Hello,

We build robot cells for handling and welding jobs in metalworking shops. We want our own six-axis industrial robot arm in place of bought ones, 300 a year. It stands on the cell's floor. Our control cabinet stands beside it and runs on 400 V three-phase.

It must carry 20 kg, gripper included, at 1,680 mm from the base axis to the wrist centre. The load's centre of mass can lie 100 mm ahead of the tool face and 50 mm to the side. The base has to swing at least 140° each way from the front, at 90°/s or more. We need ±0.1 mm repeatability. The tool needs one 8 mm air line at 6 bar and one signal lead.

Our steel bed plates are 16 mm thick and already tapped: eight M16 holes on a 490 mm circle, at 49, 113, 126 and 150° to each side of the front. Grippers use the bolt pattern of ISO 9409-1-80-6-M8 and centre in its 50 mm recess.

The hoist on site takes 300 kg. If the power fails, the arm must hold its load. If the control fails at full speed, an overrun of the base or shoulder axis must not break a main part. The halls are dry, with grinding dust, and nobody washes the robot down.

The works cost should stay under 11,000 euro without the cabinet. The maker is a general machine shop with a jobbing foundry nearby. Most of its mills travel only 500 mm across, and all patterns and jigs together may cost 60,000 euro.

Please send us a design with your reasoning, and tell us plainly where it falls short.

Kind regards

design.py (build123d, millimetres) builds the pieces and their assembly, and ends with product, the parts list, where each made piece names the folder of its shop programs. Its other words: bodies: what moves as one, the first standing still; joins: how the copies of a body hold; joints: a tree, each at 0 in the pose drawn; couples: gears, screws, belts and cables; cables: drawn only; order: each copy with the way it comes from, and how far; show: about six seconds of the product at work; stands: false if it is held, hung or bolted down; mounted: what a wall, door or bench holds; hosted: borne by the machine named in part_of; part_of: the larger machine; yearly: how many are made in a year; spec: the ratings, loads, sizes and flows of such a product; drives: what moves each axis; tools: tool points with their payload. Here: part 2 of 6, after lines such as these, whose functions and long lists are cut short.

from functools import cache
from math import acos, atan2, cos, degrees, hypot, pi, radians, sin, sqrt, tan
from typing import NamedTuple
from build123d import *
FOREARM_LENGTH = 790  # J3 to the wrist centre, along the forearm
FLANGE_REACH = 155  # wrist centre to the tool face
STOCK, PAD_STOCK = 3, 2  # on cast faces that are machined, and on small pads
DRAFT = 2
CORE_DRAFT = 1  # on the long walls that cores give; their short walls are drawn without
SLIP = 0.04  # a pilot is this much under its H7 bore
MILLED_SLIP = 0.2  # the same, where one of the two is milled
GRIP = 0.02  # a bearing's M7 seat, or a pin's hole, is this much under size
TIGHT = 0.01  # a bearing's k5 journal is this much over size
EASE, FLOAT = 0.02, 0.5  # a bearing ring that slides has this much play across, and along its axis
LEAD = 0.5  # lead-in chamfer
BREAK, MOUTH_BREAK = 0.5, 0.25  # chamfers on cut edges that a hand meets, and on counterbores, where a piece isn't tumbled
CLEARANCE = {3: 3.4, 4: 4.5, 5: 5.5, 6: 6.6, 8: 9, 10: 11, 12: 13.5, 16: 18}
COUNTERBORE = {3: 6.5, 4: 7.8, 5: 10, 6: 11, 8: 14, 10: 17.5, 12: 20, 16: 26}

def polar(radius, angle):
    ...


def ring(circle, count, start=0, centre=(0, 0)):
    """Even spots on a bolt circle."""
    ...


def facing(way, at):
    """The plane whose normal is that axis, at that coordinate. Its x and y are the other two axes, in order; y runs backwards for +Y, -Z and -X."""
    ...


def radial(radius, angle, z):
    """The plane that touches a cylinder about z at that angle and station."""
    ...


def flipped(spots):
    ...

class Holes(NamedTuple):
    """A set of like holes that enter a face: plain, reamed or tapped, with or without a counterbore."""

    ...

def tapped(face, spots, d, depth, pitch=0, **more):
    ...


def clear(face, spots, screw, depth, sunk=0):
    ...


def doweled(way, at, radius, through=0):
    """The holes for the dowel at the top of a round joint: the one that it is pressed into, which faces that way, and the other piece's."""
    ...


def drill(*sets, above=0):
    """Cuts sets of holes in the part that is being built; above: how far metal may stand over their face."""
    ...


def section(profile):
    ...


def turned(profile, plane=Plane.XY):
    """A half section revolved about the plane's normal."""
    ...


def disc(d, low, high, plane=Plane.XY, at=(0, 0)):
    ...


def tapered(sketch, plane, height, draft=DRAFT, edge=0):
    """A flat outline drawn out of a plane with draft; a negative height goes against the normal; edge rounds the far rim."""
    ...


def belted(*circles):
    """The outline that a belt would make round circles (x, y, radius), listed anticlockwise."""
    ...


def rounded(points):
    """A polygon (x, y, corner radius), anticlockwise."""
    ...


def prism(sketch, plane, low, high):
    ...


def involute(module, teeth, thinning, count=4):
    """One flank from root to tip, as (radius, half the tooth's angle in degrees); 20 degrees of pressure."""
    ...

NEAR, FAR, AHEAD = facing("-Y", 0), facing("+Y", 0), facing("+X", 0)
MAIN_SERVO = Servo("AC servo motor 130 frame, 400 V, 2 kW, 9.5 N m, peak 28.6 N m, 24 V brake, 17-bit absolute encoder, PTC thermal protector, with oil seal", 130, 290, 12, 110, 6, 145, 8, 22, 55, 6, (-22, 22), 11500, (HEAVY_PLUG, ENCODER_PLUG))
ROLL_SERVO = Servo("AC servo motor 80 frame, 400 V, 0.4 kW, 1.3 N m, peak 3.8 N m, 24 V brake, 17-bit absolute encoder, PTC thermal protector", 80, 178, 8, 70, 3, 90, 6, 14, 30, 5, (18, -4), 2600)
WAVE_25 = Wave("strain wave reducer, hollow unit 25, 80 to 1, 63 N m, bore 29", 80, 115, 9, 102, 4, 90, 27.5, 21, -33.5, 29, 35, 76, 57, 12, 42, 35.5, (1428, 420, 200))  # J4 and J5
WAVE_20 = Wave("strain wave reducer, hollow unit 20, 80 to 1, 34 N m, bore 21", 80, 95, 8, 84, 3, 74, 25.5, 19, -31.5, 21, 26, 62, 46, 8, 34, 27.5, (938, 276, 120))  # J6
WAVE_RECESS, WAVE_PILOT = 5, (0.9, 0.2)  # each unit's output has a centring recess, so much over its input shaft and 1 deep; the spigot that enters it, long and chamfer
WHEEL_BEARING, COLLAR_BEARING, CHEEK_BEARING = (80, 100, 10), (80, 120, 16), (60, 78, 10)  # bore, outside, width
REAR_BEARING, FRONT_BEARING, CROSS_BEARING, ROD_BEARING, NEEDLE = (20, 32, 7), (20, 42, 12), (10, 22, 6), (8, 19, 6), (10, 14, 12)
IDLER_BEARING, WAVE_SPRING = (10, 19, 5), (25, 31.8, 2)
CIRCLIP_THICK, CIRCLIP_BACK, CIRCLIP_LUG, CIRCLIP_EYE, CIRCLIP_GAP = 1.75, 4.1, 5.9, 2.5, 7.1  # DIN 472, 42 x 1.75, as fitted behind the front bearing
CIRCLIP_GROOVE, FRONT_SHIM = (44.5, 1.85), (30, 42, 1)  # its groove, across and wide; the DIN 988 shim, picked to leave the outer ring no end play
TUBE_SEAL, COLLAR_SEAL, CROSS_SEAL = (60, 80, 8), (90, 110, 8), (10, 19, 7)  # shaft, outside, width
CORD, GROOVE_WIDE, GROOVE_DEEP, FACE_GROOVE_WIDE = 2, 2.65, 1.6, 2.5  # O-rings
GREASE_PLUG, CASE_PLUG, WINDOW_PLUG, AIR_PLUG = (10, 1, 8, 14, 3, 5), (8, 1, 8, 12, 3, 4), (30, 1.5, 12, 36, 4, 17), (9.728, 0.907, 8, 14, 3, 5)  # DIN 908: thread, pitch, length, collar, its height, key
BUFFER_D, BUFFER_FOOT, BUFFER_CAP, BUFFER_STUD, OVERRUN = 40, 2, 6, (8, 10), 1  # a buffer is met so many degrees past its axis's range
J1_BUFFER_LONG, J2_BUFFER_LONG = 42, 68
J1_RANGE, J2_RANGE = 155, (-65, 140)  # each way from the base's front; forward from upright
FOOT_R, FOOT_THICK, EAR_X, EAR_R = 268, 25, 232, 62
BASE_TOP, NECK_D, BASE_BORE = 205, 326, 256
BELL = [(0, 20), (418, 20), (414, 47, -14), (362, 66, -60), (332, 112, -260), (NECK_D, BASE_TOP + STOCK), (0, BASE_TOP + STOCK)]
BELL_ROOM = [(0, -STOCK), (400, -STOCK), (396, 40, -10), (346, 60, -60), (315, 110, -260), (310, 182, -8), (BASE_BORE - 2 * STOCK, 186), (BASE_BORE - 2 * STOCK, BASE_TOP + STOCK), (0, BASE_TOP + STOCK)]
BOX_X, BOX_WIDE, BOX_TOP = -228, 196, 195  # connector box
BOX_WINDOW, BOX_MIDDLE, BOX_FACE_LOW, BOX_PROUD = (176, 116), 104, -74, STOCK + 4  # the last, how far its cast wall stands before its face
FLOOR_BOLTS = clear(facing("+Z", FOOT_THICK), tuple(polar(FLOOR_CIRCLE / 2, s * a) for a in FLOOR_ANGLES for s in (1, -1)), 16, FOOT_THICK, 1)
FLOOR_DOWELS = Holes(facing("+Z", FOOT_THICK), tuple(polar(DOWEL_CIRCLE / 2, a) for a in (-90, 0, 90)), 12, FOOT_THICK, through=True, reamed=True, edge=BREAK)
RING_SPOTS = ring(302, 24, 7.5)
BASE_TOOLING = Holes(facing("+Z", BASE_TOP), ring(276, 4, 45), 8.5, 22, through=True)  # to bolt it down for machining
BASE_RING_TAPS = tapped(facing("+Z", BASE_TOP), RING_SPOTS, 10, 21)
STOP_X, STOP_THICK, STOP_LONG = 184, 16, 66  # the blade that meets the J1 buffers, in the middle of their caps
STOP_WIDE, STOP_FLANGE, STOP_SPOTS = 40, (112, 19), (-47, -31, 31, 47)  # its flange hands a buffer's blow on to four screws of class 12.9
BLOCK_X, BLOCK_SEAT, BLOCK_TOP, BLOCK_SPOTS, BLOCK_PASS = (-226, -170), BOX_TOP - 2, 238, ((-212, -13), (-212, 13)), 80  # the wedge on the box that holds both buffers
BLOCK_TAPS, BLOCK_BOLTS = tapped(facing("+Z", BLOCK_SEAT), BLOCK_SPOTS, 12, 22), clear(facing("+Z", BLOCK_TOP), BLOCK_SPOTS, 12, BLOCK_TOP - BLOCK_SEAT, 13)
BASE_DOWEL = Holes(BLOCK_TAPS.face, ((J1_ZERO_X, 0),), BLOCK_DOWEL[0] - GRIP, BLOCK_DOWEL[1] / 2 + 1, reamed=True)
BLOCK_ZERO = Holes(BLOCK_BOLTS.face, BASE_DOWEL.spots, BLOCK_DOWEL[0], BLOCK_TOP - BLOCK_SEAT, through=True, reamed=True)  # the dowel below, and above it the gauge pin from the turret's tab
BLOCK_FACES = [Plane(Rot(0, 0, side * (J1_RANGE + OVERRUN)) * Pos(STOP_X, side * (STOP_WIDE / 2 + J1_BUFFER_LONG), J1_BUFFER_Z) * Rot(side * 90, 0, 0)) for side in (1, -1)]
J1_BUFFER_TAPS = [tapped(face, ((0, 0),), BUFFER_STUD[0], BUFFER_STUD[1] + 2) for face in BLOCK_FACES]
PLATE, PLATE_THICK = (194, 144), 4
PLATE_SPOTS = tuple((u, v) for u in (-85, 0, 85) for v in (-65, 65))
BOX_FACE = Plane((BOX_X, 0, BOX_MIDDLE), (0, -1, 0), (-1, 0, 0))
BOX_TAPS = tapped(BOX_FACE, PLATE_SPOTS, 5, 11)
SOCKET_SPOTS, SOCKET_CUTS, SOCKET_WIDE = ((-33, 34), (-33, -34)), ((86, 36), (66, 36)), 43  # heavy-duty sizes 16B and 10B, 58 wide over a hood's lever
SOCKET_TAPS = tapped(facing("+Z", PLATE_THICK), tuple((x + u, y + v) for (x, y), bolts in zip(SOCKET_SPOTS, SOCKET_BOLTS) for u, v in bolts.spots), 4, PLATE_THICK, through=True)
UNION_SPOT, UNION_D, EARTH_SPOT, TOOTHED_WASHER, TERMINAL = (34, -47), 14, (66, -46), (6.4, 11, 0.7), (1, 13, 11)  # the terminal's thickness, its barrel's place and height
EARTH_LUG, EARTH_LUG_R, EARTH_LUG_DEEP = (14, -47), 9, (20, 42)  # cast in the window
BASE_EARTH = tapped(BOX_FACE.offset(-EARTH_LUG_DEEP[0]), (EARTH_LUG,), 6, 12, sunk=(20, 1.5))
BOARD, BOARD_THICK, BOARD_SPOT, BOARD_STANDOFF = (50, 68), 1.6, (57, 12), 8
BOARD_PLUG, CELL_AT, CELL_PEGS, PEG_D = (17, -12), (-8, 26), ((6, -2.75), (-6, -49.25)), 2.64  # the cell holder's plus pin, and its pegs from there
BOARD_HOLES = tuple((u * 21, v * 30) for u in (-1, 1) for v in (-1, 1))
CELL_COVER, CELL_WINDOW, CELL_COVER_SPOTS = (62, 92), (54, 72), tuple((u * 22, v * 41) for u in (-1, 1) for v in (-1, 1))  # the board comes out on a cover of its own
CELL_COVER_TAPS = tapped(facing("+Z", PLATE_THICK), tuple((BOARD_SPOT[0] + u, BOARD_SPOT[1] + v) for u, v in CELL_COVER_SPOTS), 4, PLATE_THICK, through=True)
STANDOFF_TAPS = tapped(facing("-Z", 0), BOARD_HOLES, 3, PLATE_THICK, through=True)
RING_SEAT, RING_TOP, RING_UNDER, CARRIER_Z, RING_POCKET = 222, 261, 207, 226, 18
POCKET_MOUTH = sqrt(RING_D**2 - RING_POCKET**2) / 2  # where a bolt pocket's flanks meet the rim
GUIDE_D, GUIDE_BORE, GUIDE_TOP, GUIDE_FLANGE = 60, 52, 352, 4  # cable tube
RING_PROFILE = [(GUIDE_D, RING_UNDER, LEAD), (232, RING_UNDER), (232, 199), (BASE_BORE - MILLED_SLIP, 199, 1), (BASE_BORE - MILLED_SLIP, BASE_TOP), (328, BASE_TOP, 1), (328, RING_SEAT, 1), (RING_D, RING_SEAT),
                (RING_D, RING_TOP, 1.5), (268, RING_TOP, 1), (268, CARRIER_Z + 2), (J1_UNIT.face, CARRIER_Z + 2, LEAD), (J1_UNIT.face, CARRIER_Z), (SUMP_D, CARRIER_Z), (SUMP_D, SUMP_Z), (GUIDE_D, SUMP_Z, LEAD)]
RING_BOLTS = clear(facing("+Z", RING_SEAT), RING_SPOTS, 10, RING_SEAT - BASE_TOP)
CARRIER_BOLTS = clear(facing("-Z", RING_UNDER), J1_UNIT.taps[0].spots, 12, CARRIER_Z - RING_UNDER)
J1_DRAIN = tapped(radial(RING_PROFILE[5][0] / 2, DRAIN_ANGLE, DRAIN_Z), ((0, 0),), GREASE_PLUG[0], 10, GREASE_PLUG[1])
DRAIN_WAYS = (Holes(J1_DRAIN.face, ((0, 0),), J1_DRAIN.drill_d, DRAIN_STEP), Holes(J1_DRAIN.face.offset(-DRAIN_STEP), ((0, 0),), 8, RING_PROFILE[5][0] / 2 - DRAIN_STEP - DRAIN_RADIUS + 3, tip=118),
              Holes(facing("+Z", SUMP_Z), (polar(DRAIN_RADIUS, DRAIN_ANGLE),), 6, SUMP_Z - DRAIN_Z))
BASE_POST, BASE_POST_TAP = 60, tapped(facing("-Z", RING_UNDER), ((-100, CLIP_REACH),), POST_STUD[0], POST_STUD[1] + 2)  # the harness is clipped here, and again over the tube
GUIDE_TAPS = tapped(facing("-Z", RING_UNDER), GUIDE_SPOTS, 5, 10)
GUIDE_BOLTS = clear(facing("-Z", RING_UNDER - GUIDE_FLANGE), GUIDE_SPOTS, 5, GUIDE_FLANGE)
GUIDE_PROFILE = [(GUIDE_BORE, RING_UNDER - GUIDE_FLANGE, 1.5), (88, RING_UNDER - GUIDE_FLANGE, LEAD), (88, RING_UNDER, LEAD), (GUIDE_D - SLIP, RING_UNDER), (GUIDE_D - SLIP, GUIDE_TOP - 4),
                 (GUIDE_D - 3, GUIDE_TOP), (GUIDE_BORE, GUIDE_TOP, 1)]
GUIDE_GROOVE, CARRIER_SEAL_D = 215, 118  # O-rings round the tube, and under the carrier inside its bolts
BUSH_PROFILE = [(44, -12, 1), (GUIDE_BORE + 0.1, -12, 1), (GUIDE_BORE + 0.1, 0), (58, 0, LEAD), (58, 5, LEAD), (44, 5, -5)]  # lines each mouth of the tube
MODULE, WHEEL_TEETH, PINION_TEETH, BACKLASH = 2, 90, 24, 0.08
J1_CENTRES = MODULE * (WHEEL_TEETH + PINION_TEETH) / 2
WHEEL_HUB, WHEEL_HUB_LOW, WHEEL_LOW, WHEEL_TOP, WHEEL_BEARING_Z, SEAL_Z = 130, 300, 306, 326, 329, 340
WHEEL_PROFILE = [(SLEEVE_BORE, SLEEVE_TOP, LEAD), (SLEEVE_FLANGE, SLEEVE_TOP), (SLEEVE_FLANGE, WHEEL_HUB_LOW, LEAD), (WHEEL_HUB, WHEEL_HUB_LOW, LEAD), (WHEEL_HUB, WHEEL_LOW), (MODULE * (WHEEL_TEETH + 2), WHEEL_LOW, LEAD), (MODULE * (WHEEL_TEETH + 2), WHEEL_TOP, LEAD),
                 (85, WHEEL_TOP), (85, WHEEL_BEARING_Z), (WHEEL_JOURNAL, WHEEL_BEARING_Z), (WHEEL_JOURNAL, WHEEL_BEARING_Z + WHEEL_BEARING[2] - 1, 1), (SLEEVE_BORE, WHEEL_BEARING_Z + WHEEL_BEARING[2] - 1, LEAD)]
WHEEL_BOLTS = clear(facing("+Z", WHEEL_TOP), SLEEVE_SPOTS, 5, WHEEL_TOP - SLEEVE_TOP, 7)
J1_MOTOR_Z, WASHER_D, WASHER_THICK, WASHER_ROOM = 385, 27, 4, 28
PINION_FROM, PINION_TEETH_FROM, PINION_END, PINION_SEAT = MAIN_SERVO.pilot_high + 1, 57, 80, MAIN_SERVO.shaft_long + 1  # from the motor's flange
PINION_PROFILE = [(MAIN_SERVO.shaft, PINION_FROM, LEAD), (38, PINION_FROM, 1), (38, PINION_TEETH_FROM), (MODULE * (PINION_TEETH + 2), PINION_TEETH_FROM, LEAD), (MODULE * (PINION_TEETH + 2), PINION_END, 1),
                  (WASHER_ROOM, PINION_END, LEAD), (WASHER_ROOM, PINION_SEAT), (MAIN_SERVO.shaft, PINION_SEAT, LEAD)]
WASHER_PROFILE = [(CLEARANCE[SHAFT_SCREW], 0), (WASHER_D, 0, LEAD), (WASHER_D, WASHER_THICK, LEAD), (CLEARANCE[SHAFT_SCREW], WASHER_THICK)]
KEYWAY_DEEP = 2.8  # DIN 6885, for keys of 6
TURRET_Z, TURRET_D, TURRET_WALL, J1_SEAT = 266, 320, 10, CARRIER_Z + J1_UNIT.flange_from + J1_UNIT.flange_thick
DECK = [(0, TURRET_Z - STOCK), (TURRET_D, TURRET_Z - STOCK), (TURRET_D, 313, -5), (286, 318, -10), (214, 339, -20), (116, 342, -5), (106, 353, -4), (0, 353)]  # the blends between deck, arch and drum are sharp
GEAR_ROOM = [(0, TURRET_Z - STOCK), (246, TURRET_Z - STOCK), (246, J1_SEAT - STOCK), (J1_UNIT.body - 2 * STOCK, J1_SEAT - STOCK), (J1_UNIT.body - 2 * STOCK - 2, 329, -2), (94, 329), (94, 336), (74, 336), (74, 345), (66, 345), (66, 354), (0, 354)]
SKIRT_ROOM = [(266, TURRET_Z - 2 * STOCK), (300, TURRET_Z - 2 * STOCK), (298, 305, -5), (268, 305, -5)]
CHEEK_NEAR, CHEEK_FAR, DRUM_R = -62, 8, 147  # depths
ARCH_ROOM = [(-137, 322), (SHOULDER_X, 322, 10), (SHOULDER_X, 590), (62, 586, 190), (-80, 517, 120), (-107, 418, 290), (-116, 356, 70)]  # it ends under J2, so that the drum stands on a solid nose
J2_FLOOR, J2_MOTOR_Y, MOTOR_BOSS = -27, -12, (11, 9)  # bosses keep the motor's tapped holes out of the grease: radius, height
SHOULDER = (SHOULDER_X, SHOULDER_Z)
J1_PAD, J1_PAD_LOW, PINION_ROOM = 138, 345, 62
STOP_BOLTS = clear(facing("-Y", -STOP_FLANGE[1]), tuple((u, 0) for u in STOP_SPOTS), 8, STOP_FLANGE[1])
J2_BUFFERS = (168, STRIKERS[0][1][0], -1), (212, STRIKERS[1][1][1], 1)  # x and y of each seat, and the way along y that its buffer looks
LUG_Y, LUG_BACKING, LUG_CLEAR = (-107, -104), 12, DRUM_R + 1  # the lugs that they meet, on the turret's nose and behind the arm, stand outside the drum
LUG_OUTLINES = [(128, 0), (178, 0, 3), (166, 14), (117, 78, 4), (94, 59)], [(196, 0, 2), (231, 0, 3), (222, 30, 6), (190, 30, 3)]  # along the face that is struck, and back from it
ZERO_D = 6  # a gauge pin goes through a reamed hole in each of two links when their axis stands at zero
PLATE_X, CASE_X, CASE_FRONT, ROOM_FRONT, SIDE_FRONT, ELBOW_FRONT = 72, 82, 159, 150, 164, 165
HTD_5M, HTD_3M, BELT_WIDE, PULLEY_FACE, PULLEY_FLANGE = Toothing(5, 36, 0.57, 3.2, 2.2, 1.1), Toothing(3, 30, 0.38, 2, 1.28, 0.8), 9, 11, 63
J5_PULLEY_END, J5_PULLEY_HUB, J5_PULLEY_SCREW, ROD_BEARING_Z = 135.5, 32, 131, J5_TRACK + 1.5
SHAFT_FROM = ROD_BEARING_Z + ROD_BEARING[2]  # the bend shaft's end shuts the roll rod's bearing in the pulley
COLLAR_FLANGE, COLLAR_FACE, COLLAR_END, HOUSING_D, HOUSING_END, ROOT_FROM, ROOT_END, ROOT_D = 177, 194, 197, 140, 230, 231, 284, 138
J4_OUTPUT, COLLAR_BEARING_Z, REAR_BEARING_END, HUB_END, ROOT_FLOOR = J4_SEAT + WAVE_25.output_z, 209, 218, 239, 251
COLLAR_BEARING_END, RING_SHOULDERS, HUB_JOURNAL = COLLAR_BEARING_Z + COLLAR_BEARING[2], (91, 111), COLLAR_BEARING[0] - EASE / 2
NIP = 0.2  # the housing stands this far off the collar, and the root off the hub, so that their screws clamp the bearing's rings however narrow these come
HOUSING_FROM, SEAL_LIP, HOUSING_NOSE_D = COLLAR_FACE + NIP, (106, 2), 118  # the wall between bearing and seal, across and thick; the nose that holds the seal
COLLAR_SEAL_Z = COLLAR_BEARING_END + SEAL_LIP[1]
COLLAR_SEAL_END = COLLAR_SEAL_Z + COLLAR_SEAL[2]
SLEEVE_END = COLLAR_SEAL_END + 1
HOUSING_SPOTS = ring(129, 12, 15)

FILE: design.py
HOUSING_PROFILE = [(COLLAR_BEARING[1], HOUSING_FROM, LEAD), (HOUSING_D - SLIP, HOUSING_FROM, LEAD), (HOUSING_D - SLIP, HOUSING_END, LEAD), (HOUSING_NOSE_D, HOUSING_END), (HOUSING_NOSE_D, COLLAR_SEAL_END, LEAD),
                   (COLLAR_SEAL[1], COLLAR_SEAL_END, LEAD), (COLLAR_SEAL[1], COLLAR_SEAL_Z), (SEAL_LIP[0], COLLAR_SEAL_Z), (SEAL_LIP[0], COLLAR_BEARING_END), (COLLAR_BEARING[1], COLLAR_BEARING_END)]
HOUSING_BOLTS = clear(facing("+Z", HOUSING_END), HOUSING_SPOTS, 4, HOUSING_END - HOUSING_FROM, 4.5)
# Grease goes in by the outer ring's groove and holes; the old grease leaves behind the bearing, by the spacer's holes and groove
HOUSING_GREASE = [tapped(radial(HOUSING_D / 2, angle, z), ((0, 0),), GREASE_PLUG[0], (HOUSING_D - COLLAR_BEARING[1]) / 2 + 0.5, GREASE_PLUG[1], through=True, sunk=(15, 1))
                  for angle, z in ((30, COLLAR_BEARING_Z + COLLAR_BEARING[2] / 2), (-30, COLLAR_BEARING_Z - 4))]
# The spacer is faced to the measured height of the hub's shoulder over the collar, within 0.01. It sets the outer ring level with the inner one, so that the unit's own bearing takes no thrust from it
SPACER_D, SPACER_GROOVE, SPACER_GROOVE_Z = COLLAR_BEARING[1] - 0.1, (6, 1.5), 203  # the groove, wide and deep
BEARING_SPACER_PROFILE = [(d, z, 0.3) for d, z in ((RING_SHOULDERS[1], COLLAR_FACE), (SPACER_D, COLLAR_FACE), (SPACER_D, COLLAR_BEARING_Z), (RING_SHOULDERS[1], COLLAR_BEARING_Z))]
SPACER_WAYS = [Holes(radial(SPACER_D / 2, angle, SPACER_GROOVE_Z), ((0, 0),), 4, 5, through=True) for angle in (-30, 60, 150, 240)]
SEAL_SLEEVE_PROFILE = [(COLLAR_BEARING[0] + SLIP, COLLAR_BEARING_END, 0.3), (COLLAR_SEAL[0], COLLAR_BEARING_END, 1), (COLLAR_SEAL[0], SLEEVE_END, 0.3), (COLLAR_BEARING[0] + SLIP, SLEEVE_END, 0.3)]  # the seal runs on it, and the root presses it on the inner ring
SPRING_Z = REAR_BEARING_END - REAR_BEARING[2] - WAVE_SPRING[2]  # the spring holds the bend shaft forward, against the front bearing's shoulder
OUTPUT_HUB_PROFILE = [(40, J4_OUTPUT, LEAD), (RING_SHOULDERS[0], J4_OUTPUT, LEAD), (RING_SHOULDERS[0], COLLAR_BEARING_Z), (HUB_JOURNAL, COLLAR_BEARING_Z),
                      (HUB_JOURNAL, HUB_END, LEAD), (44, HUB_END, LEAD), (44, REAR_BEARING_END), (REAR_BEARING[1] + EASE, REAR_BEARING_END, LEAD), (REAR_BEARING[1] + EASE, SPRING_Z),
                      (26, SPRING_Z), (26, J4_OUTPUT + 2), (40, J4_OUTPUT + 2)]  # the bearing centres it, and not the unit
OUTPUT_HUB_BOLTS, ROOT_SPOTS = clear(facing("+Z", HUB_END), WAVE_25.output_taps.spots, 4, HUB_END - J4_OUTPUT, 29), ring(70, 12, 15)
OUTPUT_HUB_TAPS = tapped(facing("+Z", HUB_END), ROOT_SPOTS, 5, 15)
ROOT_BORE, TUBE_SPOTS = 108, ring(128, 20, 9)
ROOT_PROFILE = [(40, HUB_END + NIP, LEAD), (COLLAR_BEARING[0] + EASE, HUB_END + NIP), (COLLAR_BEARING[0] + EASE, SLEEVE_END, LEAD), (HOUSING_NOSE_D + 2, SLEEVE_END), (HOUSING_NOSE_D + 2, ROOT_FROM, LEAD), (ROOT_D, ROOT_FROM, LEAD),
                (ROOT_D, ROOT_END, LEAD), (ROOT_BORE, ROOT_END, LEAD), (ROOT_BORE, ROOT_FLOOR + 14), (84, ROOT_FLOOR + 2), (84, ROOT_FLOOR), (40, ROOT_FLOOR, LEAD)]  # it reaches over the housing's nose, and shields the seal
ROOT_BOLTS = clear(facing("+Z", ROOT_FLOOR), ROOT_SPOTS, 5, ROOT_FLOOR - HUB_END - NIP)
ROOT_TAPS, TUBE_DOWEL = tapped(facing("+Z", ROOT_END), TUBE_SPOTS, 5, 12), doweled("+Z", ROOT_END, hypot(*TUBE_SPOTS[0]), 8)
ZERO_STUD, ZERO_SLOT = (4, 5, 1.5), (1.5, 2)  # thread, length and relief
ZERO_PIN_PROFILE = [(0, -ZERO_STUD[1]), (ZERO_STUD[0], -ZERO_STUD[1], LEAD), (ZERO_STUD[0], -ZERO_STUD[2]), (2.9, -ZERO_STUD[2]), (2.9, 0), (9, 0), (9, 19, 1), (0, 19)]
HOUSING_ZERO = tapped(Plane((0, -HOUSING_D / 2, HOUSING_END - 6), (1, 0, 0), (0, -1, 0)), ((0, 0),), ZERO_STUD[0], 6.5)
ROOT_ZERO = tapped(Plane((0, -ROOT_D / 2, ROOT_FROM + 6), (1, 0, 0), (0, -1, 0)), ((0, 0),), ZERO_STUD[0], 6.5)
TUBE_FLANGE, TUBE_NECK, TUBE_END, WRIST_D, WRIST_PILOT, WRIST_SPOTS = 292, 641, 650, 114, 84, ring(105, 16, 11.25)
TUBE_SKIN = [(117, TUBE_FLANGE + 6), (112, 357, -900), (97, 490, -900), (95, TUBE_NECK - 6)]
TUBE_ROOM = [(80, TUBE_NECK - 10), (84, 490, -900), (98, 357), (96, TUBE_FLANGE)]
TUBE_BOLTS = clear(facing("+Z", TUBE_FLANGE), TUBE_SPOTS, 5, TUBE_FLANGE - ROOT_END)
WRIST_BOLTS = clear(facing("-Z", TUBE_NECK), WRIST_SPOTS, 4, TUBE_END - TUBE_NECK)
WRIST_DOWEL_HOLE = doweled("-Z", TUBE_END, hypot(*WRIST_SPOTS[0]), TUBE_END - TUBE_NECK)[1]
CLIP_X, CLIP_SEAT, CLIP = 437, 59, (16, 32, 32)  # long, wide, high
CLIP_TAP = tapped(Plane((0, CLIP_SEAT, CLIP_X), (1, 0, 0), (0, 1, 0)), ((0, 0),), 5, 9)
HOSE_D, LEAD_D, CLIP_WAYS = 8, 5, ((-10, 18), (-10, 8))  # the hose and the signal lead, and their ways through the clip
TIE_SPAN, TIE_WIDE, TIES = 10, 3.6, ((290, -10, 86, 7, 0), (372, -10, 78, 3, 0), (565, -14, 73, 3, -15), (630, -22, 70, 8, -45))  # place, fall and tilt of each cable tie
ROD_D, ROD_FROM, ROD_END, PIN_D, PIN_LONG, SHIM = 10, 103, FOREARM_LENGTH - 10, 2.5, 18, (10, 16, 1)
# The roll rod is located by a ball bearing in the J5 pulley, and steadied by two sealed needle cups; it whirls at about 6000 rpm, against 4560 at most.
ROD_SHIM, ROD_JOURNAL = (8, 14, 1), ROD_BEARING[0] - EASE / 2  # shims at each side of that bearing, picked to set the mitres' mesh
ROD_PROFILE = [(0, ROD_FROM), (ROD_JOURNAL, ROD_FROM, LEAD), (ROD_JOURNAL, SHAFT_FROM + ROD_SHIM[2]), (ROD_D, SHAFT_FROM + ROD_SHIM[2], 0.3), (ROD_D, ROD_END, LEAD), (0, ROD_END)]
FRONT_BEARING_Z, FLAT_DEEP = FOREARM_LENGTH - 52, 0.5
SHAFT_D, SHAFT_BORE, SHAFT_WAY, SHAFT_MOUTH, SHAFT_END = 25, 13, 14.5, 15.5, FOREARM_LENGTH - 21.2  # drawn tube, opened at the rear to let a needle cup in
SHAFT_JOURNAL, SHAFT_SLIDE, NEEDLE_SEAT, NEEDLE_DEEP = REAR_BEARING[0] + TIGHT, REAR_BEARING[0] - EASE, NEEDLE[1] - GRIP, NEEDLE[2] + 2
NEEDLES_Z = 231, SHAFT_END - NEEDLE[2] - 1
SHAFT_PROFILE = [(SHAFT_MOUTH, SHAFT_FROM, 0.3), (SHAFT_SLIDE, SHAFT_FROM, 0.3), (SHAFT_SLIDE, SPRING_Z - 1), (SHAFT_JOURNAL, SPRING_Z + 1), (SHAFT_JOURNAL, REAR_BEARING_END), (SHAFT_D, REAR_BEARING_END), (SHAFT_D, FRONT_BEARING_Z),
                 (SHAFT_SLIDE, FRONT_BEARING_Z), (SHAFT_SLIDE, SHAFT_END, LEAD), (NEEDLE_SEAT, SHAFT_END, 0.3), (NEEDLE_SEAT, SHAFT_END - NEEDLE_DEEP), (SHAFT_BORE, SHAFT_END - NEEDLE_DEEP),
                 (SHAFT_BORE, NEEDLES_Z[0] + NEEDLE_DEEP), (NEEDLE_SEAT, NEEDLES_Z[0] + NEEDLE_DEEP), (NEEDLE_SEAT, NEEDLES_Z[0]), (SHAFT_WAY, NEEDLES_Z[0]), (SHAFT_WAY, SHAFT_FROM + 2), (SHAFT_MOUTH, SHAFT_FROM + 2)]
KEY, KEY_SUNK, KEY_HUB_DEEP = (5, 3, 12), 1.9, 1.2  # DIN 6885-3, wide, high and long, for the three hubs of J5; their set screws only keep them on
SHAFT_KEYS, HUB_KEY = (129.5, FOREARM_LENGTH - 29), 27
# An Oldham coupling joins the J6 motor to the rod. It takes 0.5 of offset; the belt's pull moves the rod's bearing by 0.17 at most
COUPLING_D, COUPLING_BORE, TENON, COUPLING_PLAY = 40, 20, (8, 6), 0.2  # the disc's bore; the tenons, wide and high; at each side of the disc
COUPLING_FROM, COUPLING_END, COUPLING_PIN = PLATE_X + ROLL_SERVO.pilot_high + 2, ROD_BEARING_Z - 2 * ROD_SHIM[2], 108
DISC_FROM, CLAMP_SLIT, CLAMP_SPOT = COUPLING_FROM + 13, 1.5, (-13, COUPLING_FROM + 6.5)
CLAMP_BOLT = clear(facing("-Y", -5), (CLAMP_SPOT,), 4, 5)
CLAMP_TAP = tapped(facing("-Y", CLAMP_SLIT / 2), (CLAMP_SPOT,), 4, 16, through=True)
ROD_SHIMS_Z = SHAFT_FROM, COUPLING_END + ROD_SHIM[2], COUPLING_END


def cross_pin(z, d):
    return Holes(Plane((d / 2, 0, z), (0, 1, 0), (1, 0, 0)), ((0, 0),), PIN_D - GRIP, d, through=True, reamed=True)


# ---------------------------------------------------------------- wrist; from the wrist centre
class Mitre(NamedTuple):
    """A straight mitre gear with its apex at the origin."""

    module: float
    teeth: int
    face: int
    bore: int
    hub: int
    fixing: int  # its set screw or cross pin, from the apex
    back: int


BEND_MITRE, ROLL_MITRE = Mitre(1.5, 30, 9, 20, 29, 30, 35), Mitre(1, 24, 5, 10, 18, 17, 20)
MITRE_TAP = tapped(Plane((BEND_MITRE.hub / 2, 0, BEND_MITRE.fixing), (0, 1, 0), (1, 0, 0)), ((0, 0),), 4, 5.5, through=True)
HUB_FLANGE = 4
J5_SEAT, J6_SEAT = BEND_MITRE.back + HUB_FLANGE - WAVE_25.input_z, 123
J5_OUTPUT, J6_OUTPUT = J5_SEAT + WAVE_25.output_z, J6_SEAT + WAVE_20.output_z
COUNTER_X = J6_SEAT + WAVE_20.input_z - HUB_FLANGE - ROLL_MITRE.back


def hub_profile(gear, unit, tip):
    end = gear.back + HUB_FLANGE
    return [(0, tip), (gear.bore - 0.02, tip, LEAD), (gear.bore - 0.02, gear.back), (unit.input, gear.back, 0.3), (unit.input, end), (unit.bore - SLIP, end), (unit.bore - SLIP, end + 5, LEAD), (0, end + 5)]


def output_spigot(unit, face):
    d, tip = unit.shaft + WAVE_RECESS - SLIP, face - WAVE_PILOT[0]
    return [(unit.shaft + 1, tip), (d, tip, WAVE_PILOT[1]), (d, face)]


BEND_HUB_PROFILE, ROLL_HUB_PROFILE = hub_profile(BEND_MITRE, WAVE_25, 18), hub_profile(ROLL_MITRE, WAVE_20, 10)
BEND_HUB_BOLTS = clear(facing("-Z", BEND_MITRE.back), WAVE_25.input_taps.spots, 3, HUB_FLANGE)
ROLL_HUB_BOLTS = clear(facing("-Z", ROLL_MITRE.back), ring(WAVE_20.input_circle, 6, 30), 3, HUB_FLANGE)
WRIST_FROM, FRONT_SEAT = TUBE_END - FOREARM_LENGTH, FRONT_BEARING_Z + FRONT_BEARING[2] - FOREARM_LENGTH
FRONT_SHIM_X = FRONT_SEAT - FRONT_BEARING[2] - FRONT_SHIM[2]
CIRCLIP_X = FRONT_SHIM_X - CIRCLIP_THICK  # the circlip takes the thrust of both mitre pairs
SPACER_PROFILE = [(20.1, FRONT_SEAT, 0.3), (26, FRONT_SEAT, 0.3), (26, -BEND_MITRE.back, 0.3), (20.1, -BEND_MITRE.back, 0.3)]  # faced to suit, it sets the mitres' backlash
NECK = [(0, WRIST_FROM - 10), (72, WRIST_FROM - 10), (WRIST_D + 2, WRIST_FROM - 7), (WRIST_D, -116, -3), (91, -104, -8), (86, -80, -30), (68, -56, -30), (66, -20), (0, -20)]
NECK_ROOM = [(0, WRIST_FROM - 12), (72, WRIST_FROM - 12), (70, -90, -20), (48, -60), (36, -58), (36, 0), (0, 0)]
HEAD_R, HEAD_FAR, BOSS_R, BOSS_INNER, MITRE_ROOM, MITRE_ROOM_FAR, WINDOW_X = 43, 42, 59, -30, 66, 27, 39
HEAD_PROFILE = [(0, -HEAD_FAR - 5), (2 * HEAD_R, -HEAD_FAR - 2), (2 * HEAD_R, -BOSS_INNER - 0.6, -3), (2 * BOSS_R, -BOSS_INNER, -3), (2 * BOSS_R, J5_SEAT + 2), (WAVE_25.body - 2 * STOCK, J5_SEAT + 4), (0, J5_SEAT + 4)]
WRIST_TAPS = tapped(facing("-X", WRIST_FROM), WRIST_SPOTS, 4, 9)
WRIST_DOWEL = doweled("-X", WRIST_FROM, hypot(*WRIST_SPOTS[0]))[0]
J5_TAPS = tapped(facing("-Y", -J5_SEAT), WAVE_25.bolts.spots, 4, 9)
TRUNNION_PILOT, TRUNNION_SPOTS = 32, ring(44, 4, 45)
TRUNNION_TAPS = tapped(facing("+Y", HEAD_FAR), TRUNNION_SPOTS, 4, 10)
WINDOW_TAP = tapped(facing("+X", WINDOW_X), ((0, 0),), WINDOW_PLUG[0], 12, WINDOW_PLUG[1], through=True)
AIR_SPOT, AIR_BOSS, PORT_SEAT_D = (-46, -37), 33, 16
# The hose's fitting is straight and stands on a pad clear of the reducer's boss, where a socket reaches its hexagon
AIR_ANGLE, AIR_RADIUS, AIR_Y, AIR_PAD_R, AIR_PAD_TOP = 152, 61, -39, 12, 40
AIR_SEAT_D, AIR_SEAT_SPOT = 32, (-3, -4)  # its spot face is set off, away from the neck
AIR_FACE = Plane((polar(AIR_RADIUS, AIR_ANGLE)[0], AIR_Y, polar(AIR_RADIUS, AIR_ANGLE)[1]), (0, 1, 0), (polar(1, AIR_ANGLE)[0], 0, polar(1, AIR_ANGLE)[1]))
AIR_INLET, AIR_OUTLET = tapped(AIR_FACE, ((0, 0),), AIR_PLUG[0], 8, AIR_PLUG[1]), tapped(facing("-Z", -AIR_BOSS), flipped((AIR_SPOT,)), AIR_PLUG[0], 9.5, AIR_PLUG[1])
AIR_WAY = Holes(AIR_OUTLET.face.offset(-AIR_OUTLET.drill_depth), AIR_OUTLET.spots, 5, 46)
NECK_DRAIN = tapped(facing("-Z", -43), ((-83, 0),), GREASE_PLUG[0], 16, GREASE_PLUG[1], through=True)  # lets out what gets past the front bearing's seals
MITRE_PORTS = [tapped(facing(way, s * (HEAD_R - 2)), ((0, 0),), GREASE_PLUG[0], 10, GREASE_PLUG[1], through=True) for way, s in (("+Z", 1), ("-Z", -1))]  # grease in and out, above and below the mitres
CHEEK_R, CHEEK_INNER, CHEEK_BORE, COVER_SPOTS = 72, J5_SEAT + 2, 118, ring(130, 16, 11.25)
FAR_INNER, FAR_FACE, SWEEP_R, BOSS_SWEEP_R, BOSS_SWEEP_Y = 44, 60, 48, 86, -27
STRAP_END, STRAP_SLOPE = (92, 0, 29), ((74, -J5_OUTPUT + 3), (122, -62))
PANEL_RIM, PANEL_DEEP = 7, 1.5  # the sunk panel on the strap
BARREL = [(0, 84), (124, 84, -4), (116, J6_SEAT + STOCK), (0, J6_SEAT + STOCK)]
BRIDGE = [(40, -7), (66, -33, 10), (96, -48), (96, 48), (66, 33, 10), (40, 7)]
CHEEK_TAPS = tapped(facing("-Y", -J5_OUTPUT), COVER_SPOTS, 4, 12)
J5_ZERO_R, J5_LUG = hypot(*COVER_SPOTS[0]), (16, 14)  # the lug under the wrist body, wide and thick
LUG_ZERO = Holes(facing("-Y", -J5_SEAT), ((0, -J5_ZERO_R),), ZERO_D, J5_LUG[1], through=True, reamed=True)
CHEEK_ZERO = LUG_ZERO._replace(face=facing("-Y", -J5_OUTPUT), depth=J5_OUTPUT - CHEEK_INNER)
J6_TAPS = tapped(facing("+X", J6_SEAT), WAVE_20.bolts.spots, 3, 8)
NOSE_SPOTS = ring(106, 8, 22.5)
NOSE_TAPS = tapped(facing("+X", J6_SEAT), NOSE_SPOTS, 3, 8)
NOSE_DOWEL = doweled("+X", J6_SEAT, hypot(*NOSE_SPOTS[0]))[0]
J6_ROOM, J6_ROOM_FROM, CARTRIDGE_D, CARTRIDGE_SPOTS = 40, 72, 30, ring(38, 4, 45)
CARTRIDGE_TAPS = tapped(facing("+Y", FAR_FACE), ring(38, 4, 45, (COUNTER_X, 0)), 3, 8)
LID, LID_ROOM, LID_TOP, LID_FLOOR = ((0, 0, 52), (COUNTER_X, 0, 35)), ((0, 0, 41), (COUNTER_X, 0, 25)), 90, 87  # belt cover
LID_SPOTS = ((-46.5, 0), (10, 45.5), (10, -45.5), (COUNTER_X + 7, 29), (COUNTER_X + 7, -29), (COUNTER_X + 30, 0))
LID_TAPS = tapped(facing("+Y", FAR_FACE), LID_SPOTS, 4, 10)
LID_BOLTS = clear(facing("+Z", LID_TOP), LID_SPOTS, 4, LID_TOP - FAR_FACE, 8)
LUG_X, LUG_Z, LUG_R = 95, -68, 11  # boss of the J6 grease plug
J6_GREASE = tapped(facing("-Z", LUG_Z), ((LUG_X, 0),), GREASE_PLUG[0], 10, GREASE_PLUG[1])
J6_GREASE_WAY = Holes(facing("-Z", LUG_Z), J6_GREASE.spots, 6, -LUG_Z - J6_ROOM / 2 + 1, through=True)
J6_OUTLET = tapped(facing("+Z", 42), ((75, 0),), GREASE_PLUG[0], 19, GREASE_PLUG[1], sunk=(15, 9))  # across the room from the inlet, sunk in the fork's bridge
J6_OUTLET_WAY = Holes(J6_OUTLET.face, J6_OUTLET.spots, 6, J6_OUTLET.face.origin.Z - J6_ROOM / 2 + 1, through=True)
CROSS_FROM, CROSS_TO, CROSS_END = ROLL_MITRE.back + SHIM[2], 64, 79  # the two bearings' outer faces, and the shaft's end
# A lip seal behind each inner bearing, and an O-ring on each pilot, keep the mitres' grease from the belt
CROSS_SEAL_END, SEAL_WEB, TRUNNION_GROOVE, CARTRIDGE_GROOVE = CROSS_FROM + CROSS_BEARING[2] + 1 + CROSS_SEAL[2], (15, 3), 34, 50
CROSS_BORE = [(CROSS_BEARING[1] - GRIP / 2, CROSS_TO, LEAD), (CROSS_BEARING[1] - GRIP / 2, CROSS_TO - CROSS_BEARING[2]), (CROSS_SEAL[1], CROSS_TO - CROSS_BEARING[2]), (CROSS_SEAL[1], CROSS_SEAL_END + SEAL_WEB[1]),
              (SEAL_WEB[0], CROSS_SEAL_END + SEAL_WEB[1]), (SEAL_WEB[0], CROSS_SEAL_END), (CROSS_SEAL[1], CROSS_SEAL_END), (CROSS_SEAL[1], CROSS_FROM + CROSS_BEARING[2], 0.3),
              (CROSS_BEARING[1] - GRIP / 2, CROSS_FROM + CROSS_BEARING[2]), (CROSS_BEARING[1] - GRIP / 2, CROSS_FROM, LEAD)]
TRUNNION_PROFILE = [(TRUNNION_PILOT - SLIP, CROSS_FROM, 1), (TRUNNION_PILOT - SLIP, HEAD_FAR), (CHEEK_BEARING[0] - EASE, HEAD_FAR, 1), (CHEEK_BEARING[0] - EASE, FAR_FACE + FLOAT), (64, FAR_FACE + FLOAT), (64, CROSS_TO, LEAD), *CROSS_BORE]
TRUNNION_BOLTS = clear(facing("+Z", CROSS_TO), TRUNNION_SPOTS, 4, CROSS_TO - HEAD_FAR, 5)
CARTRIDGE_PROFILE = [(CARTRIDGE_D - SLIP, CROSS_FROM, 1), (CARTRIDGE_D - SLIP, FAR_FACE), (46, FAR_FACE), (46, CROSS_TO, LEAD), *CROSS_BORE]
CARTRIDGE_BOLTS = clear(facing("+Z", CROSS_TO), CARTRIDGE_SPOTS, 3, CROSS_TO - FAR_FACE)
SMALL_PULLEY_FROM, SMALL_PULLEY_HUB, SMALL_PULLEY_FLANGE = CROSS_TO + SHIM[2], 7, (32, 1.2)
SMALL_PULLEY_PIN, SMALL_TRACK = SMALL_PULLEY_FROM + SMALL_PULLEY_HUB / 2, SMALL_PULLEY_FROM + SMALL_PULLEY_HUB + SMALL_PULLEY_FLANGE[1]
SMALL_PULLEY_END = SMALL_TRACK + PULLEY_FACE  # its outer flange is screwed on after the belt
CAP_TOP, CAP_SUNK = SMALL_PULLEY_END + SMALL_PULLEY_FLANGE[1], 3.4
CAP_PROFILE = [(CLEARANCE[3], CROSS_END + 0.5), (ROD_D - SLIP, CROSS_END + 0.5, 0.3), (ROD_D - SLIP, SMALL_PULLEY_END), (SMALL_PULLEY_FLANGE[0], SMALL_PULLEY_END, 0.3), (SMALL_PULLEY_FLANGE[0], CAP_TOP, 0.3),
               (COUNTERBORE[3], CAP_TOP), (COUNTERBORE[3], CAP_TOP - CAP_SUNK), (CLEARANCE[3], CAP_TOP - CAP_SUNK)]
CAP_TAP = tapped(facing("+Z", CROSS_END), ((0, 0),), 3, 6.5)
IDLER_SPOT, IDLER_THROW, IDLER_ROOM, IDLER_Z = (40, 22), 2.5, 26, SMALL_TRACK + 0.3  # the post turns on its screw, which stands off centre, and takes up 0.75 of belt
IDLER_TOP = IDLER_Z + 2 * IDLER_BEARING[2]
IDLER_PROFILE = [(0, FAR_FACE), (12, FAR_FACE, 0.3), (12, IDLER_Z), (IDLER_BEARING[0] + TIGHT, IDLER_Z), (IDLER_BEARING[0] + TIGHT, IDLER_TOP, 0.3), (0, IDLER_TOP)]
IDLER_BOLT = clear(facing("+Z", IDLER_TOP), ((0, -IDLER_THROW),), 3, IDLER_TOP - FAR_FACE)
IDLER_KEY_HOLE = Holes(Plane((0, 6, FAR_FACE + 7), (1, 0, 0), (0, 1, 0)), ((0, 0),), 3, 4.5)  # for the bar that turns and holds the post
IDLER_TAP = tapped(facing("+Y", FAR_FACE), (IDLER_SPOT,), 3, 8)
BEND_PLATE_WELL, BEND_PLATE_TOP, COVER_RIM, COVER_TOP = 108, J5_OUTPUT + 6, J5_OUTPUT + 10, J5_OUTPUT + 15
BEND_PLATE_PROFILE = [*output_spigot(WAVE_25, J5_OUTPUT), (BEND_PLATE_WELL, J5_OUTPUT), (BEND_PLATE_WELL, J5_OUTPUT - 4), (CHEEK_BORE - MILLED_SLIP, J5_OUTPUT - 4, LEAD), (CHEEK_BORE - MILLED_SLIP, J5_OUTPUT),
                      (2 * CHEEK_R - 2, J5_OUTPUT, LEAD), (2 * CHEEK_R - 2, BEND_PLATE_TOP, LEAD), (WAVE_25.shaft + 1, BEND_PLATE_TOP, LEAD)]
BEND_PLATE_BOLTS = clear(facing("+Z", BEND_PLATE_TOP), WAVE_25.output_taps.spots, 4, BEND_PLATE_TOP - J5_OUTPUT)
BEND_PLATE_RIM = clear(facing("+Z", BEND_PLATE_TOP), COVER_SPOTS, 4, BEND_PLATE_TOP - J5_OUTPUT)

COVER_PROFILE = [(0, COVER_TOP - 3), (104, COVER_TOP - 3), (104, BEND_PLATE_TOP), (2 * CHEEK_R - 2, BEND_PLATE_TOP, LEAD), (2 * CHEEK_R - 2, COVER_RIM, 1), (128, COVER_RIM), (124, COVER_TOP, -2), (0, COVER_TOP)]
COVER_BOLTS = clear(facing("+Z", COVER_TOP), COVER_SPOTS, 4, COVER_TOP - BEND_PLATE_TOP, COVER_TOP - COVER_RIM)
COVER_INNER_BOLTS = clear(facing("+Z", COVER_TOP), ring(113, 8, 22.5), 3, COVER_TOP - BEND_PLATE_TOP, 3.5)
BEND_PLATE_TAPS = tapped(facing("+Z", BEND_PLATE_TOP), COVER_INNER_BOLTS.spots, 3, 6)
NOSE_END = J6_OUTPUT - 1
NOSE_PROFILE = [(WAVE_20.flange + 0.1, J6_SEAT, LEAD), (116, J6_SEAT, LEAD), (116, NOSE_END - 5, 1), (110, NOSE_END - 5), (110, NOSE_END, LEAD), (76, NOSE_END, LEAD), (76, J6_SEAT + 12.5), (WAVE_20.flange + 0.1, J6_SEAT + 12.5)]
NOSE_BOLTS = clear(facing("+Z", NOSE_END), NOSE_SPOTS, 3, NOSE_END - J6_SEAT, 8)
NOSE_DOWEL_HOLE = doweled("+Z", J6_SEAT, hypot(*NOSE_SPOTS[0]))[1]
NOSE_ZERO = Holes(facing("+Z", NOSE_END), ((0, -43),), ZERO_D, NOSE_END - NOSE_PROFILE[-1][1], through=True, reamed=True)
FLANGE_D, TOOL_RECESS, TOOL_RECESS_DEEP = 108, 50, 6  # bolt circle, recess and pin of ISO 9409-1-80-6-M8; the rim is wider than its 100, so tools centre in the recess
FLANGE_HUB_D, RECESS_FLOOR_X, FLANGE_SPOTS = 68, FLANGE_REACH - TOOL_RECESS_DEEP, ring(62, 12, 15)  # a hub on the J6 unit is the recess's floor, with its screws sunk below it
FLANGE_HUB_PROFILE = [(0, J6_OUTPUT + 2), (WAVE_20.shaft + 1, J6_OUTPUT + 2), *output_spigot(WAVE_20, J6_OUTPUT), (FLANGE_HUB_D - SLIP / 2, J6_OUTPUT, 0.3), (FLANGE_HUB_D - SLIP / 2, RECESS_FLOOR_X, LEAD), (0, RECESS_FLOOR_X)]
FLANGE_HUB_BOLTS = clear(facing("+Z", RECESS_FLOOR_X), WAVE_20.output_taps.spots, 4, RECESS_FLOOR_X - J6_OUTPUT, 4.3)
FLANGE_HUB_TAPS = tapped(FLANGE_HUB_BOLTS.face, FLANGE_SPOTS, 3, FLANGE_HUB_BOLTS.depth, through=True)
FLANGE_PROFILE = [(FLANGE_HUB_D, J6_OUTPUT, LEAD), (FLANGE_D, J6_OUTPUT, LEAD), (FLANGE_D, FLANGE_REACH, 1), (TOOL_RECESS, FLANGE_REACH, LEAD), (TOOL_RECESS, RECESS_FLOOR_X), (FLANGE_HUB_D, RECESS_FLOOR_X)]
FLANGE_BOLTS = clear(facing("+Z", FLANGE_REACH), FLANGE_SPOTS, 3, TOOL_RECESS_DEEP, 3.3)  # sunk between the recess and the tool's bolts
TOOL_TAPS = tapped(facing("+Z", FLANGE_REACH), ring(80, 6), 8, FLANGE_REACH - J6_OUTPUT, through=True)
FLANGE_ZERO = NOSE_ZERO._replace(face=facing("+Z", FLANGE_REACH), depth=FLANGE_REACH - J6_OUTPUT)
TOOL_DOWEL = Holes(facing("+Z", FLANGE_REACH), ((0, 40),), 8, 8, reamed=True)
FLANGE_MARKS = [tapped(radial(FLANGE_D / 2, a, J6_OUTPUT + 5.5), ((0, 0),), 4, 12, sunk=(COUNTERBORE[4], 4.5)) for a in (162, 198)]


# ================================================================ base and J1
def block(x, y, z):
    return Solid.make_box(x[1] - x[0], y[1] - y[0], z[1] - z[0], Plane((x[0], y[0], z[0])))


def oblong(x, y, radius):
    return rounded([(x[0], y[0], radius), (x[1], y[0], radius), (x[1], y[1], radius), (x[0], y[1], radius)])


def centred(size, radius):
    return oblong((-size[0] / 2, size[0] / 2), (-size[1] / 2, size[1] / 2), radius)


def cut(*solids):
    for solid in solids:
        add(solid, mode=Mode.SUBTRACT)


def seat(d, face, depth, at=(0, 0), lead=LEAD):
    """A bore into a face, with its lead-in."""
    mouth = [(0, 0), (d + 2 * lead, 0), (d, -lead)] if lead else [(0, 0), (d, 0)]
    return turned([*mouth, (d, -depth), (0, -depth)], face.shift_origin(face.from_local_coords(at)))


def skim(face, at=(0, 0), size=(900, 900)):
    """What a facing cut takes off."""
    return face.location * block((at[0] - size[0] / 2, at[0] + size[0] / 2), (at[1] - size[1] / 2, at[1] + size[1] / 2), (0, 3 * STOCK))


def drawn(height, draft=DRAFT):
    """How far a cast wall draws in over that height."""
    return height * tan(radians(draft))


class Rim(NamedTuple):
    """The edge of a machined face: the face's outline, and the region where the edge is broken, if not all round."""

    face: Plane
    outline: Sketch
    within: Sketch = None


def break_edges(*rims):
    for face, outline, within in rims:
        band, core = (offset(outline, more, mode=Mode.PRIVATE) for more in (2 * BREAK, BREAK))
        cut(prism(band & within if within else band, face, -2 * BREAK, 0) - tapered(core, face.offset(-2 * BREAK), 2 * BREAK, 45))


def foot_outline():
    return belted((0, 0, FOOT_R), (EAR_X, 0, EAR_R))


def base_rims():
    """The foot, the neck, the step in front of the stop block, the top of the box's face, and the ledge below that face."""
    across = lambda face, y: Rim(face, oblong((-BOX_WIDE, BOX_WIDE), (y - BOX_TOP, y), 5), Pos(0, y) * centred((BOX_WIDE + 10, 10), 1))
    step, ledge = Plane((0, 0, BOX_TOP), (0, 1, 0), (0, 0, 1)), BOX_FACE.offset(BOX_PROUD - drawn(BOX_MIDDLE + BOX_FACE_LOW - FOOT_THICK + 5, 1.2))
    return (Rim(facing("-Z", 0), foot_outline()), Rim(facing("+Z", BASE_TOP), round_outline(NECK_D / 2)),
            across(step, -BLOCK_X[1] - STOCK), across(BOX_FACE, BLOCK_SEAT - BOX_MIDDLE), across(ledge, BOX_FACE_LOW))


def base_rooms():
    window = prism(centred(BOX_WINDOW, 10), BOX_FACE, BOX_X + 100, 6 * STOCK)
    x, y = EARTH_LUG
    lug = prism(belted((x, y, EARTH_LUG_R), (x, y - EARTH_LUG_R, EARTH_LUG_R + 2)), BOX_FACE, -EARTH_LUG_DEEP[1], -EARTH_LUG_DEEP[0])
    return turned(BELL_ROOM), window - lug


@cache
def base_blank():
    with BuildPart() as base:
        add(tapered(foot_outline(), facing("+Z", -STOCK), FOOT_THICK + STOCK, edge=4))
        revolve(section(BELL), Axis.Z)
        fillet(base.edges().filter_by(GeomType.CIRCLE).filter_by(lambda e: abs(e.center().Z - FOOT_THICK) < 0.1 and abs(e.radius - BELL[1][0] / 2) < 2), 6)
        add(tapered(oblong((BOX_X - BOX_PROUD, -100), (-BOX_WIDE / 2 - 4, BOX_WIDE / 2 + 4), 12), facing("+Z", FOOT_THICK - 5), BOX_TOP - FOOT_THICK + 5, 1.2, 4))
    return base.part


def make_base():
    with BuildPart() as base:
        add(base_blank())
        cut(*base_rooms())
        cut(skim(facing("-Z", 0)), skim(facing("+Z", BASE_TOP)), skim(BOX_FACE, (0, BOX_FACE_LOW + 100), (240, 200)), seat(BASE_BORE, facing("+Z", BASE_TOP), 10, lead=1))
        cut(skim(BLOCK_TAPS.face, (BLOCK_X[1] + STOCK - BLOCK_PASS / 2, 0), (BLOCK_PASS, 2 * BOX_WIDE)))
        drill(FLOOR_BOLTS, FLOOR_DOWELS, BASE_TOOLING, BASE_RING_TAPS, BLOCK_TAPS, BASE_DOWEL, BOX_TAPS, BASE_EARTH)
        break_edges(*base_rims())
    return base.part


def stop_block_outline():
    face = BLOCK_FACES[0]
    half = lambda x: face.origin.Y - (x - face.origin.X) * face.z_dir.X / face.z_dir.Y
    return rounded([(x, side * half(x), 2) for x, side in zip((*BLOCK_X, *BLOCK_X[::-1]), (-1, -1, 1, 1))])


def make_stop_block():
    with BuildPart() as wedge:
        add(prism(stop_block_outline(), Plane.XY, BLOCK_SEAT, BLOCK_TOP))
        drill(BLOCK_BOLTS, BLOCK_ZERO, *J1_BUFFER_TAPS)
    return wedge.part


def ring_pocket():
    """For a bolt's head: open to the outside, with the corners at its mouth broken."""
    half = RING_POCKET / 2
    with BuildSketch() as pocket:
        with Locations((hypot(*RING_SPOTS[0]) + half, 0)):
            SlotCenterToCenter(RING_POCKET, RING_POCKET)
    with BuildSketch() as mouth:
        Polygon((POCKET_MOUTH - BREAK, half), (POCKET_MOUTH - BREAK, -half), (POCKET_MOUTH + BREAK, -half - 2 * BREAK), (POCKET_MOUTH + BREAK, half + 2 * BREAK), align=None)
    top = facing("+Z", RING_TOP)
    return prism(pocket.sketch + mouth.sketch, Plane.XY, RING_SEAT, RING_TOP) + tapered(offset(pocket.sketch, BREAK, mode=Mode.PRIVATE), top, -BREAK, 45)


def make_j1_ring():
    with BuildPart() as ring_plate:
        revolve(section(RING_PROFILE), Axis.Z)
        pocket = ring_pocket()
        with PolarLocations(0, len(RING_SPOTS), degrees(atan2(*RING_SPOTS[0][::-1]))):
            cut(pocket)
        with BuildSketch(Plane.XY.offset(CARRIER_Z)):  # groove for the carrier's O-ring
            Circle((CARRIER_SEAL_D + FACE_GROOVE_WIDE) / 2)
            Circle((CARRIER_SEAL_D - FACE_GROOVE_WIDE) / 2, mode=Mode.SUBTRACT)
        extrude(amount=-GROOVE_DEEP, mode=Mode.SUBTRACT)
        drill(RING_BOLTS, CARRIER_BOLTS, GUIDE_TAPS, BASE_POST_TAP, J1_DRAIN, *DRAIN_WAYS)
    return ring_plate.part


def groove(d, z, wide=GROOVE_WIDE, deep=GROOVE_DEEP):
    """A groove in a pilot of that diameter; an O-ring's, unless its sizes are given."""
    return turned([(d - 2 * deep, z), (d + 1, z), (d + 1, z + wide), (d - 2 * deep, z + wide)])


def make_cable_tube():
    with BuildPart() as tube:
        revolve(section(GUIDE_PROFILE), Axis.Z)
        cut(groove(GUIDE_D, GUIDE_GROOVE))
        drill(GUIDE_BOLTS)
    return tube.part


def make_cable_bush():
    with BuildPart() as bush:
        revolve(section(BUSH_PROFILE), Axis.Z)
    return bush.part


def tooth_gaps(teeth):
    flank = involute(MODULE, teeth, BACKLASH)
    with BuildSketch() as gap:
        with BuildLine():
            first = Spline(*[polar(r, a) for r, a in flank])
            second = Spline(*[polar(r, 360 / teeth - a) for r, a in flank])
            Line(first @ 0, second @ 0)
            Polyline(first @ 1, polar(flank[-1][0] + MODULE, 180 / teeth), second @ 1)
        make_face()
    with BuildSketch() as gaps:
        with PolarLocations(0, teeth):
            add(gap.sketch)
    return gaps.sketch


def keyway(motor, low, high):
    return block((0, motor.shaft / 2 + KEYWAY_DEEP), (-motor.key / 2, motor.key / 2), (low, high))


def make_centre_wheel():
    with BuildPart() as wheel:
        revolve(section(WHEEL_PROFILE), Axis.Z)
        cut(prism(tooth_gaps(WHEEL_TEETH), Plane.XY, WHEEL_LOW, WHEEL_TOP))
        drill(WHEEL_BOLTS)
    return wheel.part


def make_pinion():
    with BuildPart() as pinion:
        revolve(section(PINION_PROFILE), Axis.Z)
        cut(prism(tooth_gaps(PINION_TEETH), Plane.XY, PINION_TEETH_FROM, PINION_END), keyway(MAIN_SERVO, PINION_FROM, PINION_SEAT))
    return pinion.part


def make_shaft_washer():
    with BuildPart() as washer:
        revolve(section(WASHER_PROFILE), Axis.Z)
    return washer.part


def stop_outline():
    (x, y), half = (STOP_FLANGE[0] / 2, -STOP_FLANGE[1]), STOP_WIDE / 2
    return rounded([(x, 0), (-x, 0), (-x, y, 2), (-half, y, 4.2), (-half, -STOP_LONG, 2), (half, -STOP_LONG, 2), (half, y, 4.2), (x, y, 2)])


def make_stop_blade():
    with BuildPart() as blade:
        extrude(stop_outline(), STOP_THICK / 2, both=True)
        drill(STOP_BOLTS)
    return blade.part


def connector_plate_outline():
    with BuildSketch() as outline:
        add(centred(PLATE, 6))
        for spot, size in zip(SOCKET_SPOTS, SOCKET_CUTS):
            with Locations(spot):
                RectangleRounded(*size, 2, mode=Mode.SUBTRACT)
        with Locations(*PLATE_SPOTS):
            Circle(CLEARANCE[5] / 2, mode=Mode.SUBTRACT)
        with Locations(UNION_SPOT):
            Circle(UNION_D / 2 + 0.2, mode=Mode.SUBTRACT)
        with Locations(BOARD_SPOT):
            RectangleRounded(*CELL_WINDOW, 2, mode=Mode.SUBTRACT)
        with Locations(EARTH_SPOT):
            Circle(CLEARANCE[6] / 2, mode=Mode.SUBTRACT)
    return outline.sketch


def make_connector_plate():
    with BuildPart() as plate:
        extrude(connector_plate_outline(), PLATE_THICK)
        drill(SOCKET_TAPS, CELL_COVER_TAPS)
    return plate.part


def cover_outline(outline, spots, screw):
    with BuildSketch() as cover:
        add(outline)
        with Locations(*spots):
            Circle(CLEARANCE[screw] / 2, mode=Mode.SUBTRACT)
    return cover.sketch


def cell_cover_outline():
    return cover_outline(centred(CELL_COVER, 4), CELL_COVER_SPOTS, 4)


def make_cell_cover():
    with BuildPart() as cover:
        extrude(cell_cover_outline(), PLATE_THICK)
        drill(STANDOFF_TAPS)
    return cover.part


def make_battery_board():
    with BuildPart() as board:
        with BuildSketch():
            Rectangle(*BOARD)
            with Locations(*BOARD_HOLES):
                Circle(1.6, mode=Mode.SUBTRACT)
            with Locations(*[(CELL_AT[0] + u, CELL_AT[1] + v) for u, v in CELL_PEGS]):
                Circle(PEG_D / 2, mode=Mode.SUBTRACT)
        extrude(amount=BOARD_THICK)
    return board.part


# ================================================================ turret
def both_ways(sketch, near, far, edge=0, far_edge=0):
    """An outline in x and z, drawn with draft to both sides of the parting y = 0."""
    return tapered(sketch, NEAR, -near, edge=edge) + tapered(sketch, NEAR, -far, edge=far_edge)


def round_outline(radius, at=(0, 0)):
    with BuildSketch() as outline:
        with Locations(at):
            Circle(radius)
    return outline.sketch


def motor_bosses(taps, floor):
    radius, high = MOTOR_BOSS
    return [tapered(round_outline(radius, spot), facing("-Y", floor + 1), high + 1, 10, 2) for spot in flipped(taps.spots)]


def stop_lugs():
    """The outlines of the front and the rear lug, each with its face square to a J2 buffer at the end of the range."""
    angles = 90 - J2_RANGE[1] - OVERRUN, 90 - J2_RANGE[0] + OVERRUN
    return [Pos(SHOULDER) * Rot(0, 0, angle) * rounded([(u, y + side * (J2_BUFFER_LONG + v), *radius) for u, v, *radius in outline][::side])
            for outline, angle, (x, y, side) in zip(LUG_OUTLINES, angles, J2_BUFFERS)]


def turret_rooms():
    """The hollows that cores leave: behind the wall and round the J2 motor, for the J1 gears, and in the skirt."""
    drum, back = disc(2 * DRUM_R, -J2_MOTOR_Y - STOCK, -CHEEK_NEAR, NEAR, SHOULDER), facing("-Y", CHEEK_FAR)
    behind = tapered(rounded(ARCH_ROOM), back, CHEEK_FAR - CHEEK_NEAR - TURRET_WALL, CORE_DRAFT) - turned(DECK) - drum
    behind -= tapered(stop_lugs()[1], facing("-Y", CHEEK_NEAR), -TURRET_WALL - LUG_BACKING)
    shroud = tapered(round_outline(DRUM_R - TURRET_WALL, SHOULDER), back, CHEEK_FAR - J2_MOTOR_Y - STOCK, CORE_DRAFT) + disc(MAIN_SERVO.pilot - 2 * STOCK, 0, -J2_FLOOR, NEAR, SHOULDER)
    pinion = turned([(0, 301), (PINION_ROOM - 2, 301, -4), (PINION_ROOM, J1_PAD_LOW + 3), (MAIN_SERVO.pilot - 2 * STOCK - 1, J1_PAD_LOW + 14, -6), (MAIN_SERVO.pilot - 2 * STOCK, J1_MOTOR_Z + STOCK), (0, J1_MOTOR_Z + STOCK)])
    skirt = turned(SKIRT_ROOM) + tapered(oblong((141, STOP_X - 19), (CHEEK_NEAR + TURRET_WALL + 2, -5), 8), facing("+Z", TURRET_Z - 2 * STOCK), 309 - TURRET_Z + 2 * STOCK, CORE_DRAFT)
    return behind, shroud, turned(GEAR_ROOM), Pos(0, J1_CENTRES) * pinion, skirt - turret_flat(TURRET_WALL) - disc(80, 292, J1_PAD_LOW, at=(0, J1_CENTRES))
